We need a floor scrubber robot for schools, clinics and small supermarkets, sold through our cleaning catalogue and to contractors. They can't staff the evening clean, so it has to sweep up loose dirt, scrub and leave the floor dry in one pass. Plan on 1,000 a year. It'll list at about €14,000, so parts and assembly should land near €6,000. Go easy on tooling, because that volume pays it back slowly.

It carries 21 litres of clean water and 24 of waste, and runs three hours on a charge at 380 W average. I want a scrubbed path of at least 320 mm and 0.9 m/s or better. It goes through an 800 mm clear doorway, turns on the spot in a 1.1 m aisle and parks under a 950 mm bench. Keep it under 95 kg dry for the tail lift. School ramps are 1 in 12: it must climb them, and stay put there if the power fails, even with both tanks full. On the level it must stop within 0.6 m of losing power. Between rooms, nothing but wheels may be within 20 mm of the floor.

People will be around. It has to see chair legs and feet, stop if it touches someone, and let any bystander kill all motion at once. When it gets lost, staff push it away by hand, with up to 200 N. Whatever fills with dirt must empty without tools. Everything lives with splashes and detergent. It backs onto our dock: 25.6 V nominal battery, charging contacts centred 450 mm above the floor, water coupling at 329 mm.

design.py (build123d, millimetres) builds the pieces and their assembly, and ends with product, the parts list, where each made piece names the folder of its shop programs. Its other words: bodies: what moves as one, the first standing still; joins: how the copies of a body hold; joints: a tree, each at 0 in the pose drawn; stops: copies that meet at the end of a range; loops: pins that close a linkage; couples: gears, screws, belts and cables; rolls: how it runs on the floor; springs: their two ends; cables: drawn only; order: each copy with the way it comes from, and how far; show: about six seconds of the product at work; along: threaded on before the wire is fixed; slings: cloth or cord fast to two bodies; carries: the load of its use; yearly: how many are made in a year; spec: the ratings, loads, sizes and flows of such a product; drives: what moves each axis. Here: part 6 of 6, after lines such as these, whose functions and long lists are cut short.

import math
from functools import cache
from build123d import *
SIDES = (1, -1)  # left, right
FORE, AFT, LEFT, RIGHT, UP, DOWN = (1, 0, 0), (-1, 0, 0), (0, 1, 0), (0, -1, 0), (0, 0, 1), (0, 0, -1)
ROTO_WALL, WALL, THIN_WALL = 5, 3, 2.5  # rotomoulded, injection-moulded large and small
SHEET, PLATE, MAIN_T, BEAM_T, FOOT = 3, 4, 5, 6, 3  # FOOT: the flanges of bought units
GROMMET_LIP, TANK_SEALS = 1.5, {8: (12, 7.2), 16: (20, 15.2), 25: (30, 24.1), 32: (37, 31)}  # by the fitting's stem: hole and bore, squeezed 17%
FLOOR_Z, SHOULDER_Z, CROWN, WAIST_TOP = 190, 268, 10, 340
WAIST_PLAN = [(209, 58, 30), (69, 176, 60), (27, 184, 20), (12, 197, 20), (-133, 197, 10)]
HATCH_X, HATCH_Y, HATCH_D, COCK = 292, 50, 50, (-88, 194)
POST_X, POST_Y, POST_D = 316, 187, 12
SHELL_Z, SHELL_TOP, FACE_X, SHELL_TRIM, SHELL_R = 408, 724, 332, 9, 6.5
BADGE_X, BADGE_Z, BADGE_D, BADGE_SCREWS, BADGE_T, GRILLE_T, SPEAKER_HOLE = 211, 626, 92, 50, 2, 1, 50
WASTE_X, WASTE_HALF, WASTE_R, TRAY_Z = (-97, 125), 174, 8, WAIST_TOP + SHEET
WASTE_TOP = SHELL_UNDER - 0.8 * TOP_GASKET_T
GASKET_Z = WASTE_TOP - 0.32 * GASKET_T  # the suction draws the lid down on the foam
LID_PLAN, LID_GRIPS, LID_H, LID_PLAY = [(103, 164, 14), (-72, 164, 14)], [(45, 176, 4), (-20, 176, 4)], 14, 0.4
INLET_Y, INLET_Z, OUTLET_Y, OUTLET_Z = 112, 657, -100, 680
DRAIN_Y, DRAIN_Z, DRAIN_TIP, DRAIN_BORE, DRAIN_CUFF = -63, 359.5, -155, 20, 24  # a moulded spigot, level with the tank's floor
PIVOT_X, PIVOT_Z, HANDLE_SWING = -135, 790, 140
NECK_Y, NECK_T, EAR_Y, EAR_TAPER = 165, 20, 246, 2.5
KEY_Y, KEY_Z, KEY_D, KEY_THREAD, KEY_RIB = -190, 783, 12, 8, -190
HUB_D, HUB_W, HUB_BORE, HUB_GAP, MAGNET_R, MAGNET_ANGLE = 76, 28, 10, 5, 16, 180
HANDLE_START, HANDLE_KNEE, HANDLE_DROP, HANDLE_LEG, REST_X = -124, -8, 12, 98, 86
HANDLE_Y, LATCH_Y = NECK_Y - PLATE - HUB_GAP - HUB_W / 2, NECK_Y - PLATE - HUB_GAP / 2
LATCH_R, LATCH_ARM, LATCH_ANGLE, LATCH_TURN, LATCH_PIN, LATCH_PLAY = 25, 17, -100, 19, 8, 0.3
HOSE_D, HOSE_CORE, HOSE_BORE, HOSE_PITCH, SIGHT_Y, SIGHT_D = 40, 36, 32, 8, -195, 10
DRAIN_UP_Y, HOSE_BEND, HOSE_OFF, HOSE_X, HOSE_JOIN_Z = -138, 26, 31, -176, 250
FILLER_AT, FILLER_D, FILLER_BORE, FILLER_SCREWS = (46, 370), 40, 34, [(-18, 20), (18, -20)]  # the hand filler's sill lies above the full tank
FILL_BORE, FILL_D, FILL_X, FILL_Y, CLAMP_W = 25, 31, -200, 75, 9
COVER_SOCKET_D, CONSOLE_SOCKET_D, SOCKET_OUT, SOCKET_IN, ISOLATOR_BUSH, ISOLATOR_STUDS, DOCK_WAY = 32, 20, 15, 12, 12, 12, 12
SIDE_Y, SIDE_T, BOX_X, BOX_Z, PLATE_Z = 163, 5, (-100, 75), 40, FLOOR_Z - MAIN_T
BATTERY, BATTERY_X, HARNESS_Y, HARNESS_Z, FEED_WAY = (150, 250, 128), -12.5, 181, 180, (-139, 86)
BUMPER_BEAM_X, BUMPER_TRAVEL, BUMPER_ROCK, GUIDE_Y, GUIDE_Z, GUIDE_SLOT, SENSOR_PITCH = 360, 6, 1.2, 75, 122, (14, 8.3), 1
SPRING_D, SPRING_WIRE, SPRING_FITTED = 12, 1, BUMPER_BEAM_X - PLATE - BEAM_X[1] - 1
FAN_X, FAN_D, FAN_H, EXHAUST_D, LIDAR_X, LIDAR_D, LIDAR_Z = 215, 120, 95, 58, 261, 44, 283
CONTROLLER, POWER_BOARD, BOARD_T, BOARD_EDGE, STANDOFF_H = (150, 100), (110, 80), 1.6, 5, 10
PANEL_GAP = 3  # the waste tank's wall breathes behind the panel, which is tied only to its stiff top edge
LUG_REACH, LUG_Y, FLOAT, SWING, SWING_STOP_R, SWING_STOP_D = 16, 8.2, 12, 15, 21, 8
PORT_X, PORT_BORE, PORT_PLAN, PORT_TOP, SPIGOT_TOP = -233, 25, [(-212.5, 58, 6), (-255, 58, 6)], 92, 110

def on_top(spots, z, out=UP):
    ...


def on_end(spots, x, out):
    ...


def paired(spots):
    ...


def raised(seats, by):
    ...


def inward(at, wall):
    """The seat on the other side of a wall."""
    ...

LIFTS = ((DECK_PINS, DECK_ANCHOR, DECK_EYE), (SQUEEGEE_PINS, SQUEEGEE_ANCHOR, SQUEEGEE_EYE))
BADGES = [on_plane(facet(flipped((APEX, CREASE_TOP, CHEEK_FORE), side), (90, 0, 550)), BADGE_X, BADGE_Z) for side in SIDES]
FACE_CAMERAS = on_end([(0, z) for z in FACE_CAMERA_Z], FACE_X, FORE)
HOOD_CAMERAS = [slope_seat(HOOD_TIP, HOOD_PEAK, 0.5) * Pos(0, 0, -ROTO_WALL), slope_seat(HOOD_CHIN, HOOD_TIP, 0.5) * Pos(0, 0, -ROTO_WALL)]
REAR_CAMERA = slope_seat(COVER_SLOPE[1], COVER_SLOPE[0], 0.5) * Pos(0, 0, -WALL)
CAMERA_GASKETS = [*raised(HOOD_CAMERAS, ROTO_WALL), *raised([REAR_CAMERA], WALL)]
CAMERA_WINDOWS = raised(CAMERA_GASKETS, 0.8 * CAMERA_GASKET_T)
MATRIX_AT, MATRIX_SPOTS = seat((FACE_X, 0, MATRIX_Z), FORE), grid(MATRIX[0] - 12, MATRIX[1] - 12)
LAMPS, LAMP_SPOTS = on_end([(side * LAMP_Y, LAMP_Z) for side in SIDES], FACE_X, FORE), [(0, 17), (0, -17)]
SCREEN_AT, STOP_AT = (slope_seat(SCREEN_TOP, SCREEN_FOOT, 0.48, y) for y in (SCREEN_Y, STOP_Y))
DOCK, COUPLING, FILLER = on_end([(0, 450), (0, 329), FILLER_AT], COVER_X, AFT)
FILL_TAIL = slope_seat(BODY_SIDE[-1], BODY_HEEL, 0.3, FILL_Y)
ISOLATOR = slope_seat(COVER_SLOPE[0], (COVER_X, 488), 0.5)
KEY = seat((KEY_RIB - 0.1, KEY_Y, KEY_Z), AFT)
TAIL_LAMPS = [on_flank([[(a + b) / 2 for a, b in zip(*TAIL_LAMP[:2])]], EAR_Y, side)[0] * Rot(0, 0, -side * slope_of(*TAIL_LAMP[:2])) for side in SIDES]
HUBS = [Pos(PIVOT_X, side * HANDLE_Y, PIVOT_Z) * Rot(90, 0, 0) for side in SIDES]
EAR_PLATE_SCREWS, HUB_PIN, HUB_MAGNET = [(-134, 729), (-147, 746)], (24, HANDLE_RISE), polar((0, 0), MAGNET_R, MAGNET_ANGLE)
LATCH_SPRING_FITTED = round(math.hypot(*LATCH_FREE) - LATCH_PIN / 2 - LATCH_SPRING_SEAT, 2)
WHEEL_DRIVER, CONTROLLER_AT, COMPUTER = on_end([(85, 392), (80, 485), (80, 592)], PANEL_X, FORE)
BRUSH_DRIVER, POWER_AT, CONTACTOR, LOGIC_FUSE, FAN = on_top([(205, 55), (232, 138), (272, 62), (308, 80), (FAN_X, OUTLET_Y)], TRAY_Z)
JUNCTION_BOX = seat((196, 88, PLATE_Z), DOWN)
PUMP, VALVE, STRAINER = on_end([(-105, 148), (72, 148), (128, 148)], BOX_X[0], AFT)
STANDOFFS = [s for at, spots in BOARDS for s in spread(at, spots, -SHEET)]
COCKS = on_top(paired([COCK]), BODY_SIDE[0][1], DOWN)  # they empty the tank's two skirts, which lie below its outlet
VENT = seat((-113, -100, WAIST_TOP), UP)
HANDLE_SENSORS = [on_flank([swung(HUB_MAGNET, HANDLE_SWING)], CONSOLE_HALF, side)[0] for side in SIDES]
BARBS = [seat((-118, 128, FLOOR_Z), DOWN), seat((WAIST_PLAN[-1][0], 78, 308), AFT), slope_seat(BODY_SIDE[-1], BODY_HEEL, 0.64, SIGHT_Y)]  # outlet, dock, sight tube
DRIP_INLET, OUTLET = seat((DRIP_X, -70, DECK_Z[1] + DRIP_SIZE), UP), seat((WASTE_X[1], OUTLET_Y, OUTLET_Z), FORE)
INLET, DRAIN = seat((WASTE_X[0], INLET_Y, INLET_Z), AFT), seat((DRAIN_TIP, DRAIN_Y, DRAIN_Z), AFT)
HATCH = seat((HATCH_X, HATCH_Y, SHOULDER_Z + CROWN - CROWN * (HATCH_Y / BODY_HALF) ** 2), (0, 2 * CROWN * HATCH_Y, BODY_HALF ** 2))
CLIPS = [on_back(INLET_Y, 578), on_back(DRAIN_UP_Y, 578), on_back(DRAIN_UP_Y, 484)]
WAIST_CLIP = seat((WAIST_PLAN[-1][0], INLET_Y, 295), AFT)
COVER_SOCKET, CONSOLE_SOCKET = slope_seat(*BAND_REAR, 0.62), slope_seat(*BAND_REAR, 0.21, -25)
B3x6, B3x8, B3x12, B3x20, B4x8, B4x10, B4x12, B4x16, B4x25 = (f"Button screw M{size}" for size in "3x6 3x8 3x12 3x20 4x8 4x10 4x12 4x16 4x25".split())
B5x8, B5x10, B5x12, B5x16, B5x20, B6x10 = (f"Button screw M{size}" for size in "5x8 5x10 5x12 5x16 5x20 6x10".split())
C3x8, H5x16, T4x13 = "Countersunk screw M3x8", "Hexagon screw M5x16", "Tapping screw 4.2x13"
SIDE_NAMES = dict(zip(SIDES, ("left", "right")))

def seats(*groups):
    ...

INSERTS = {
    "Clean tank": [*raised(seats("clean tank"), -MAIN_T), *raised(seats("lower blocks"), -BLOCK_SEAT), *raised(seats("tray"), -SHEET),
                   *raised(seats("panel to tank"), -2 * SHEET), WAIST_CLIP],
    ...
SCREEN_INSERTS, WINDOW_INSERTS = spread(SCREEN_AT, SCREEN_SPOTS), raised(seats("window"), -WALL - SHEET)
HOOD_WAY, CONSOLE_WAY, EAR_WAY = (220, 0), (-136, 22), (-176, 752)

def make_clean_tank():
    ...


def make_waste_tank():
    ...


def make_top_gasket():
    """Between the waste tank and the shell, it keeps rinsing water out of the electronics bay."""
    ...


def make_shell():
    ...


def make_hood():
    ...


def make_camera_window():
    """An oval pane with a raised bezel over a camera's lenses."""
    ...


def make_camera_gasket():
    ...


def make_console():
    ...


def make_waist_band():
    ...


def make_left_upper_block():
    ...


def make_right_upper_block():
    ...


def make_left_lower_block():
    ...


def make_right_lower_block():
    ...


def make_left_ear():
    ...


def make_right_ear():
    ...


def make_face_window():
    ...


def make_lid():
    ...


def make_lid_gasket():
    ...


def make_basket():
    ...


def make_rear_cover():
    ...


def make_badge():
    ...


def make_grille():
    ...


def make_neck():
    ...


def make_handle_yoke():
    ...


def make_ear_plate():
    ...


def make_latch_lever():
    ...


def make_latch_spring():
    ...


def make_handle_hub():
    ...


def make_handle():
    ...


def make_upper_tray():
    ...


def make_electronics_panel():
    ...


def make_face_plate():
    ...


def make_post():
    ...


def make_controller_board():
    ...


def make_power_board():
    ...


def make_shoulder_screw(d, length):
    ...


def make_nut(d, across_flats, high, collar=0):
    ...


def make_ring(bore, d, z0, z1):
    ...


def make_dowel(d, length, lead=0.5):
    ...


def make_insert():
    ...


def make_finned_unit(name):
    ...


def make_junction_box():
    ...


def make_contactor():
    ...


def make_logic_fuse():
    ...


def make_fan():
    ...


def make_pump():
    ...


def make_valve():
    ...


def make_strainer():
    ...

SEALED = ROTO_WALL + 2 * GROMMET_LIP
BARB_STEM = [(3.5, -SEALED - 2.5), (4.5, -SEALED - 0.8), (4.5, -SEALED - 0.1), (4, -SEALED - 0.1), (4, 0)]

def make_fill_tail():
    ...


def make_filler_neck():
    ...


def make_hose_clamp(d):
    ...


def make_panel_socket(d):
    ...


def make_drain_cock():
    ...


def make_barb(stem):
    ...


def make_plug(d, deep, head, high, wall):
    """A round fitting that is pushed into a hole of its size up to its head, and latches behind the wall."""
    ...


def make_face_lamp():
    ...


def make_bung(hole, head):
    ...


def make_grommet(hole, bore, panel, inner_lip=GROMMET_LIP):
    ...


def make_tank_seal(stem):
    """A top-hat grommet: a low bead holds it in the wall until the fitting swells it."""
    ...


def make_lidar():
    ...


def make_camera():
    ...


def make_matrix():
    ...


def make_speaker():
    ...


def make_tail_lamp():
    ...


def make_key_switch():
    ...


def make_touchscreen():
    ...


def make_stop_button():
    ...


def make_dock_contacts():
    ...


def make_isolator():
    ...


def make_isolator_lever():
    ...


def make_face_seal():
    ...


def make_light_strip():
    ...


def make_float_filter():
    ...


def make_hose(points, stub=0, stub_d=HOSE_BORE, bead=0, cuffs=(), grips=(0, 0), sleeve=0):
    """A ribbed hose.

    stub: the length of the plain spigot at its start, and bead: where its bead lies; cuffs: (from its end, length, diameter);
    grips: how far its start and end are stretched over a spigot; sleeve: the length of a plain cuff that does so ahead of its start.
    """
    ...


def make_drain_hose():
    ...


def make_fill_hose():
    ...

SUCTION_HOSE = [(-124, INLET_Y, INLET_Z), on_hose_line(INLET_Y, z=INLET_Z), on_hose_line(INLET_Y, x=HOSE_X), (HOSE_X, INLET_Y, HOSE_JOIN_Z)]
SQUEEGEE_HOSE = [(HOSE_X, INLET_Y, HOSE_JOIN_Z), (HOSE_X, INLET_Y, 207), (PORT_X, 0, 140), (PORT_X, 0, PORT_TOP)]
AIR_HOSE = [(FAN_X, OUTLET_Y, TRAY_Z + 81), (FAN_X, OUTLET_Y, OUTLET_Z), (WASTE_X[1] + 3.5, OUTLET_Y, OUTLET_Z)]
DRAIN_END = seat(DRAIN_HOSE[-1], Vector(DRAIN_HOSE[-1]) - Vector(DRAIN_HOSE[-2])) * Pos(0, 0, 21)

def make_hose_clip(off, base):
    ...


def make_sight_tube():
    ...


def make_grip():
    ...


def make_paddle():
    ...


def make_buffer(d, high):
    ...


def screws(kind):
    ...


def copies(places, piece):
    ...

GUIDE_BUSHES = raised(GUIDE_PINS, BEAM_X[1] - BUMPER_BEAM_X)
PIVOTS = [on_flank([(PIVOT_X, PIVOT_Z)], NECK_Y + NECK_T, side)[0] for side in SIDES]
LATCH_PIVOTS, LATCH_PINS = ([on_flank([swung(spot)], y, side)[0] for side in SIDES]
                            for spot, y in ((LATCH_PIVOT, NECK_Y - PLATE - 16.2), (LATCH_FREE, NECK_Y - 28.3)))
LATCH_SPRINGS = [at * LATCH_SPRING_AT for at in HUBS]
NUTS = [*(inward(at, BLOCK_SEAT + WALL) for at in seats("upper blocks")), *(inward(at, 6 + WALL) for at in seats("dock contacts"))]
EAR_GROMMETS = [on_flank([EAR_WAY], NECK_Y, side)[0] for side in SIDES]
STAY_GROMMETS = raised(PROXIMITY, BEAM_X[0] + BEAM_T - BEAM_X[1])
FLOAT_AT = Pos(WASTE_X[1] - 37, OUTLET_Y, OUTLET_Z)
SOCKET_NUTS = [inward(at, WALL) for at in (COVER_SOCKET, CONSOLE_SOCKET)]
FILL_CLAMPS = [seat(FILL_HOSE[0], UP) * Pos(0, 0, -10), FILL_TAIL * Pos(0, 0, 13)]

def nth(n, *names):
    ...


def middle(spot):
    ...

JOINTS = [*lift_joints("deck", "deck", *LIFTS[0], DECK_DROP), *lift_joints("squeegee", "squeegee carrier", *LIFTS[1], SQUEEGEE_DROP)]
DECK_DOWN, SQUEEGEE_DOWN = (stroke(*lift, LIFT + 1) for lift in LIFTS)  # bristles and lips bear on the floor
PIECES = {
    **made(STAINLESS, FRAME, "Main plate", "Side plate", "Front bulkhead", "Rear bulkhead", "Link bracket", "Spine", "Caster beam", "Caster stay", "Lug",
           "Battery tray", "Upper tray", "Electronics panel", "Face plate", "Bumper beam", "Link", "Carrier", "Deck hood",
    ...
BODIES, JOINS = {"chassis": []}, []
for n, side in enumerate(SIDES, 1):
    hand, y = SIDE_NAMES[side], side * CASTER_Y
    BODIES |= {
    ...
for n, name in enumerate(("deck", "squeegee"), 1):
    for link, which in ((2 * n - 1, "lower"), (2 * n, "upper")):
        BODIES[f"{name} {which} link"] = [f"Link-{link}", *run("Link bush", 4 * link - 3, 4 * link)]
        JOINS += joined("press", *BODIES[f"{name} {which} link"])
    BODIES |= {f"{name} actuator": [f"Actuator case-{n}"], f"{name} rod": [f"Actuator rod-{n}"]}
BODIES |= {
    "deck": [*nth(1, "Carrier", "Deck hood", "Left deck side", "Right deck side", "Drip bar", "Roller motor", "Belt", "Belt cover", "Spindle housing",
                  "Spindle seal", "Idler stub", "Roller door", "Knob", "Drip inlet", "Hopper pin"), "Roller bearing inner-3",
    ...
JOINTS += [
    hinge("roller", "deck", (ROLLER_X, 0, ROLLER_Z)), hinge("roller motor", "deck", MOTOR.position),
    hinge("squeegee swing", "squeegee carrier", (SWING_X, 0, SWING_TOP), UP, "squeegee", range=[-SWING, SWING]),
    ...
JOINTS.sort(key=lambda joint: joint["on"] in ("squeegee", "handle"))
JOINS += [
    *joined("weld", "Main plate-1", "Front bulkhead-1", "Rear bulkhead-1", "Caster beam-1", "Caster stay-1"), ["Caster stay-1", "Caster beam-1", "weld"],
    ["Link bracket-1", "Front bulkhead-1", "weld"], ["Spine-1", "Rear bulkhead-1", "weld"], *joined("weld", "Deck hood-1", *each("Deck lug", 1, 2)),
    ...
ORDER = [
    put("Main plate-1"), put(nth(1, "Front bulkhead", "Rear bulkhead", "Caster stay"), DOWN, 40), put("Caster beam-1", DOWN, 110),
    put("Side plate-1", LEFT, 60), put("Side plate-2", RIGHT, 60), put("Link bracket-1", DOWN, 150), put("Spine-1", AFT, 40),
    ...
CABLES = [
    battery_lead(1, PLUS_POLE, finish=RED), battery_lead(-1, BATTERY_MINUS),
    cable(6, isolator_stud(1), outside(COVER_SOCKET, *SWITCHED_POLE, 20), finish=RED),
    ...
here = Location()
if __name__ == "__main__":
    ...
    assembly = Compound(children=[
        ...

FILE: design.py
        VENT * Pos(0, 0, GROMMET_LIP) * make_plug(16, 24, 22, 8, SEALED),  # Vent valve-1
        *copies(HANDLE_SENSORS, make_plug(8, 12, 11, 1.5, ROTO_WALL)),  # Handle sensor
        JUNCTION_BOX * make_junction_box(),  # Junction box-1
        PUMP * make_pump(),  # Pump-1
        VALVE * make_valve(),  # Water valve-1
        STRAINER * make_strainer(),  # Strainer-1
        *copies([*BARBS, *COCKS], make_tank_seal(8)),  # Barb seal
        *copies(raised(COCKS, GROMMET_LIP), make_drain_cock()),  # Drain cock
        *copies(raised(BARBS, GROMMET_LIP), make_barb(BARB_STEM)),  # Barb
        FILL_TAIL * make_tank_seal(FILL_BORE),  # Fill seal-1
        FILL_TAIL * Pos(0, 0, GROMMET_LIP) * make_fill_tail(),  # Fill tail-1
        here * make_clean_tank(),  # Clean tank-1
        HATCH * make_bung(HATCH_D, 64),  # Tank cap-1
        *copies([at for places in INSERTS.values() for at in places], make_insert()),  # Insert
        *copies([*SCREEN_INSERTS, *WINDOW_INSERTS], make_ring(3, 4, -5, 0)),  # Screen insert
        here * make_left_lower_block(),  # Left lower block-1
        here * make_right_lower_block(),  # Right lower block-1
        here * make_left_upper_block(),  # Left upper block-1
        here * make_right_upper_block(),  # Right upper block-1
        *copies(on_top(paired([(POST_X, POST_Y)]), 0), make_post()),  # Post
        here * make_waist_band(),  # Waist band-1
        COVER_SOCKET * make_panel_socket(COVER_SOCKET_D),  # Cover socket-1
        CONSOLE_SOCKET * make_panel_socket(CONSOLE_SOCKET_D),  # Console socket-1
        SOCKET_NUTS[0] * make_nut(COVER_SOCKET_D, 36, 5),  # Cover socket nut-1
        SOCKET_NUTS[1] * make_nut(CONSOLE_SOCKET_D, 24, 5),  # Console socket nut-1
        here * make_light_strip(),  # Light strip-1
        here * make_upper_tray(),  # Upper tray-1
        Pos(LIDAR_X, 0, 0) * make_lidar(),  # Lidar-1
        here * make_waste_tank(),  # Waste tank-1
        Pos(0, 0, WASTE_TOP) * make_top_gasket(),  # Top gasket-1
        *copies([OUTLET, INLET], make_tank_seal(HOSE_BORE)),  # Outlet seal
        FLOAT_AT * make_float_filter(),  # Float filter-1
        here * make_basket(),  # Basket-1
        Pos(0, 0, GASKET_Z) * make_lid_gasket(),  # Lid gasket-1
        here * make_lid(),  # Lid-1
        Pos(REST_X, 0, SHELL_TOP + LID_H) * make_buffer(24, 17),  # Handle rest-1
        FAN * make_fan(),  # Suction fan-1
        here * make_hose(AIR_HOSE, grips=(22, 17)),  # Air hose-1
        here * make_electronics_panel(),  # Electronics panel-1
        *copies(raised(seats("panel top"), -SHEET - PANEL_GAP), make_ring(4.3, 9, 0, PANEL_GAP)),  # Panel washer
        *copies(STANDOFFS, make_ring(3, 4.2, 0, STANDOFF_H)),  # Standoff
        CONTROLLER_AT * Pos(0, 0, STANDOFF_H - SHEET) * make_controller_board(),  # Controller board-1
        POWER_AT * Pos(0, 0, STANDOFF_H - SHEET) * make_power_board(),  # Power board-1
        COMPUTER * make_finned_unit("computer"),  # Computer-1
        WHEEL_DRIVER * make_finned_unit("wheel driver"),  # Wheel driver-1
        BRUSH_DRIVER * make_finned_unit("brush driver"),  # Brush driver-1
        CONTACTOR * make_contactor(),  # Contactor-1
        LOGIC_FUSE * make_logic_fuse(),  # Logic fuse-1
        here * make_face_plate(),  # Face plate-1
        MATRIX_AT * make_matrix(),  # LED matrix-1
        *copies(LAMPS, make_face_lamp()),  # Face lamp
        *copies([*FACE_CAMERAS, *HOOD_CAMERAS, REAR_CAMERA], make_camera()),  # Depth camera
        here * make_shell(),  # Shell-1
        here * make_face_window(),  # Face window-1
        here * make_face_seal(),  # Face seal-1
        *copies(CAMERA_WINDOWS, make_camera_window()),  # Camera window
        *copies(CAMERA_GASKETS, make_camera_gasket()),  # Camera gasket
        on_top([HOOD_WAY], SHELL_TOP)[0] * make_grommet(24, 14, ROTO_WALL),  # Hood grommet-1
        here * make_hood(),  # Hood-1
        *copies(raised(BADGES, -ROTO_WALL), make_speaker()),  # Speaker
        *copies(BADGES, make_grille()),  # Grille

        *copies([BADGES[0] * Location((0, 0, GRILLE_T + BADGE_T), (0, 180, 0)), BADGES[1] * Pos(0, 0, GRILLE_T)], make_badge()),  # Badge
        *copies([here, Pos(0, -2 * NECK_Y - NECK_T)], make_neck()),  # Neck
        here * make_handle_yoke(),  # Handle yoke-1
        *copies([Pos(0, NECK_Y), Pos(0, PLATE - NECK_Y)], make_ear_plate()),  # Ear plate
        here * make_left_ear(),  # Left ear-1
        here * make_right_ear(),  # Right ear-1
        *copies(TAIL_LAMPS, make_tail_lamp()),  # Tail lamp
        KEY * make_key_switch(),  # Key switch-1
        inward(KEY, THIN_WALL + 0.16) * make_nut(KEY_THREAD, 13, 4),  # Key nut-1
        here * make_console(),  # Console-1
        SCREEN_AT * make_touchscreen(),  # Touchscreen-1
        STOP_AT * make_stop_button(),  # Stop button-1
        inward(STOP_AT, ROTO_WALL) * make_nut(22, 27, 5),  # Stop button nut-1
        here * make_handle(),  # Handle-1
        here * make_grip(),  # Grip-1
        *copies(HUBS, make_handle_hub()),  # Handle hub
        *copies([at * Pos(*HUB_PIN, -HUB_W / 2) for at in HUBS], make_dowel(5, HUB_W)),  # Hub pin
        *copies([Location((PIVOT_X, side * LATCH_Y, PIVOT_Z), (90, 0, 0)) for side in SIDES], make_latch_lever()),  # Latch lever
        *copies(LATCH_PIVOTS, make_dowel(LATCH_PIN, 16)),  # Latch pivot
        *copies(LATCH_PINS, make_dowel(LATCH_PIN, 28)),  # Latch pin
        *copies(LATCH_SPRINGS, make_latch_spring()),  # Latch spring
        *copies(raised(seats("left paddle", "right paddle"), -PLATE), make_paddle()),  # Paddle
        *copies(raised(PIVOTS, -NECK_T - PLATE), make_ring(12.2, 20, 0.05 - HUB_GAP, -0.05)),  # Hub spacer
        *copies(PIVOTS, make_ring(12.06, 14, -NECK_T, 0)),  # Handle bush
        *copies(PIVOTS, make_ring(13, 24, 0.25, 0.75)),  # Wave washer
        *copies(raised(PIVOTS, 1), make_shoulder_screw(12, 30)),  # Handle pivot
        here * make_rear_cover(),  # Rear cover-1
        DOCK * make_dock_contacts(),  # Dock contacts-1
        COUPLING * make_plug(16, 22, 22, 2, WALL),  # Fill coupling-1
        FILLER * make_filler_neck(),  # Filler neck-1
        FILLER * make_bung(FILLER_BORE, 44),  # Filler cap-1
        here * make_fill_hose(),  # Fill hose-1
        *copies(FILL_CLAMPS, make_hose_clamp(FILL_D)),  # Fill clamp
        ISOLATOR * make_isolator(),  # Isolator-1
        ISOLATOR * make_nut(ISOLATOR_BUSH, 15, 3),  # Isolator nut-1
        ISOLATOR * make_isolator_lever(),  # Isolator lever-1
        here * make_hose(SUCTION_HOSE, 85, bead=WASTE_X[0] + ROTO_WALL + GROMMET_LIP + 0.1 - SUCTION_HOSE[0][0], cuffs=[(24, 24, HOSE_D + 3)]),  # Suction hose-1
        here * make_hose(SQUEEGEE_HOSE, 10, HOSE_BORE + 0.8, grips=(0, 20)),  # Squeegee hose-1
        here * make_drain_hose(),  # Drain hose-1
        DRAIN * Pos(0, 0, -DRAIN_CUFF / 2) * make_hose_clamp(HOSE_CORE),  # Drain clamp-1
        DRAIN_END * make_bung(HOSE_CORE - 1, 45),  # Drain cap-1
        *copies(CLIPS, make_hose_clip(HOSE_OFF, 6)),  # Hose clip
        WAIST_CLIP * make_hose_clip(WAIST_PLAN[-1][0] - HOSE_X, 4),  # Long hose clip-1
        here * make_sight_tube(),  # Sight tube-1
        *copies(EAR_GROMMETS, make_grommet(10, 7, PLATE)),  # Ear grommet
        *copies(STAY_GROMMETS, make_grommet(12, 9, BEAM_T)),  # Stay grommet
        on_end([FEED_WAY], BOX_X[0], AFT)[0] * make_grommet(16, 9, SIDE_T),  # Feed grommet-1
        *copies(NUTS, make_nut(4, 7, 3.2)),  # Nut
        *screws(B3x6),  # Button screw M3x6
        *screws(B3x8),  # Button screw M3x8
        *screws(B3x12),  # Button screw M3x12
        *screws(B3x20),  # Button screw M3x20
        *screws(B4x8),  # Button screw M4x8
        *screws(B4x10),  # Button screw M4x10
        *screws(B4x12),  # Button screw M4x12
        *screws(B4x16),  # Button screw M4x16
        *screws(B4x25),  # Button screw M4x25
        *screws(B5x8),  # Button screw M5x8
        *screws(B5x10),  # Button screw M5x10
        *screws(B5x12),  # Button screw M5x12
        *screws(B5x16),  # Button screw M5x16
        *screws(B5x20),  # Button screw M5x20
        *screws(B6x10),  # Button screw M6x10
        *screws(C3x8),  # Countersunk screw M3x8
        *screws(H5x16),  # Hexagon screw M5x16
        *screws(T4x13),  # Tapping screw 4.2x13
    ])

product = {
    "name": "Autonomous floor scrubber",
    "yearly": 1000,
    "pieces": PIECES,
    "bodies": BODIES,
    "joins": JOINS,
    "joints": JOINTS,
    # Each rod's eye is a slot, and the pin is taken at the end that it hangs on. That end is the down stop; over it, deck and squeegee float on the floor
    # under their own weight, and the actuator never presses them down
    "loops": [{"between": [f"{name} {link}", carried], "at": middle(spot), "axis": list(LEFT)}
              for (name, carried), (pins, _, eye) in zip((("deck", "deck"), ("squeegee", "squeegee carrier")), LIFTS)
              for link, spot in (("lower link", pins[2]), ("rod", eye))],
    "couples": [{"follows": "roller motor", "drive": "roller", "between": ["Small pulley-1", "Large pulley-1"], "belt": "Belt-1"}],
    "stops": [*({"joint": "handle", "at": at, "between": ["Latch pin-1", "Ear plate-1"]} for at in (0, HANDLE_SWING)),
              *({"joint": f"{hand} latch", "at": -LATCH_TURN, "between": nth(n, "Latch pin", "Ear plate")} for n, hand in enumerate(SIDE_NAMES.values(), 1)),
              *({"joint": "squeegee swing", "at": side * SWING, "between": ["Swing stop-1", "Carrier-2"]} for side in SIDES),
              {"joint": "bumper.slide", "at": 0, "between": ["Pin clip-12", "Guide strip-1"]},
              {"joint": "bumper.slide", "at": BUMPER_TRAVEL, "between": ["Bumper beam-1", "Bumper buffer-1"]},
              {"joint": "hopper", "at": 0, "between": ["Hopper door-1", "Left deck side-1"]}],
    "springs": [{"copy": f"{piece}-{n}", "from": [fixed, list(at.position)], "to": [moving, list((at * Pos(0, 0, length)).position)]}
                for n, hand in enumerate(SIDE_NAMES.values(), 1)
                for piece, fixed, moving, at, length in (("Bumper spring", "chassis", "bumper", GUIDE_BUSHES[n - 1] * Pos(0, 0, 1), SPRING_FITTED),
                                                         ("Latch spring", "handle", f"{hand} latch", LATCH_SPRINGS[n - 1], LATCH_SPRING_FITTED))],
    "slings": [["Squeegee hose-1", "chassis", "squeegee"]],
    "drives": [*({"joint": f"{hand} wheel", "by": nth(n, "Wheel stator", "Wheel rotor"), "rated": 5, "peak": 12, "speed": 820, "brake": True}
                 for n, hand in enumerate(SIDE_NAMES.values(), 1)),
               *({"joint": f"{hand} brush", "by": nth(n, "Brush motor", "Brush motor shaft"), "rated": 0.6, "peak": 1.5, "speed": 900}
                 for n, hand in enumerate(SIDE_NAMES.values(), 1)),
               {"joint": "roller", "by": ["Roller motor-1", "Roller motor shaft-1"], "rated": 1.7, "peak": 3.4, "speed": 4800},
               # The actuators have no brake, but screws that lock themselves
               *({"joint": f"{name} lift", "by": nth(n, "Actuator case", "Actuator rod"), "rated": 400, "peak": 500, "speed": 10, "brake": True}
                 for n, name in enumerate(("deck", "squeegee"), 1))],
    "rolls": {"along": list(FORE), "wheels": [[f"{hand} {joint}", f"{piece}-{n}"] for n, hand in enumerate(SIDE_NAMES.values(), 1)
                                              for joint, piece in (("wheel", "Tyre"), ("caster wheel", "Caster wheel"))]},
    "cables": CABLES,
    "order": ORDER,
    "show": [{"move": {"deck lift": DECK_DOWN, "squeegee lift": SQUEEGEE_DOWN}, "seconds": 1},
             {"move": {"roll": 350, "roller": 1800, "left brush": -720, "right brush": 720, "squeegee swing": 8}, "seconds": 1.5, "steady": True},
             {"move": {"roll": 700, "roller": 3600, "left brush": -1440, "right brush": 1440, "squeegee swing": -8}, "seconds": 1.5, "steady": True},
             {"move": {"deck lift": 0, "squeegee lift": 0, "squeegee swing": 0}, "seconds": 1}, {"move": {"handle": HANDLE_SWING}, "seconds": 1},
             {"move": {"left latch": -LATCH_TURN, "right latch": -LATCH_TURN}, "seconds": 0.3}],
    "carries": [{"on": ["Waste tank-1"], "newtons": 240}, {"on": ["Clean tank-1"], "newtons": 210}],
    "spec": {"size": [635, 682, 828], "grams": 85500, "volts": 25.6, "watts": 380, "run_hours": 3, "loads": [{"joint": "handle", "newtons": 200}],
             "flows": [{"of": "air", "bar": 0.09, "in": [PORT_X, 0, PORT_TOP], "out": [FAN_X, OUTLET_Y, WAIST_TOP - 8], "bore": 20}]},
}
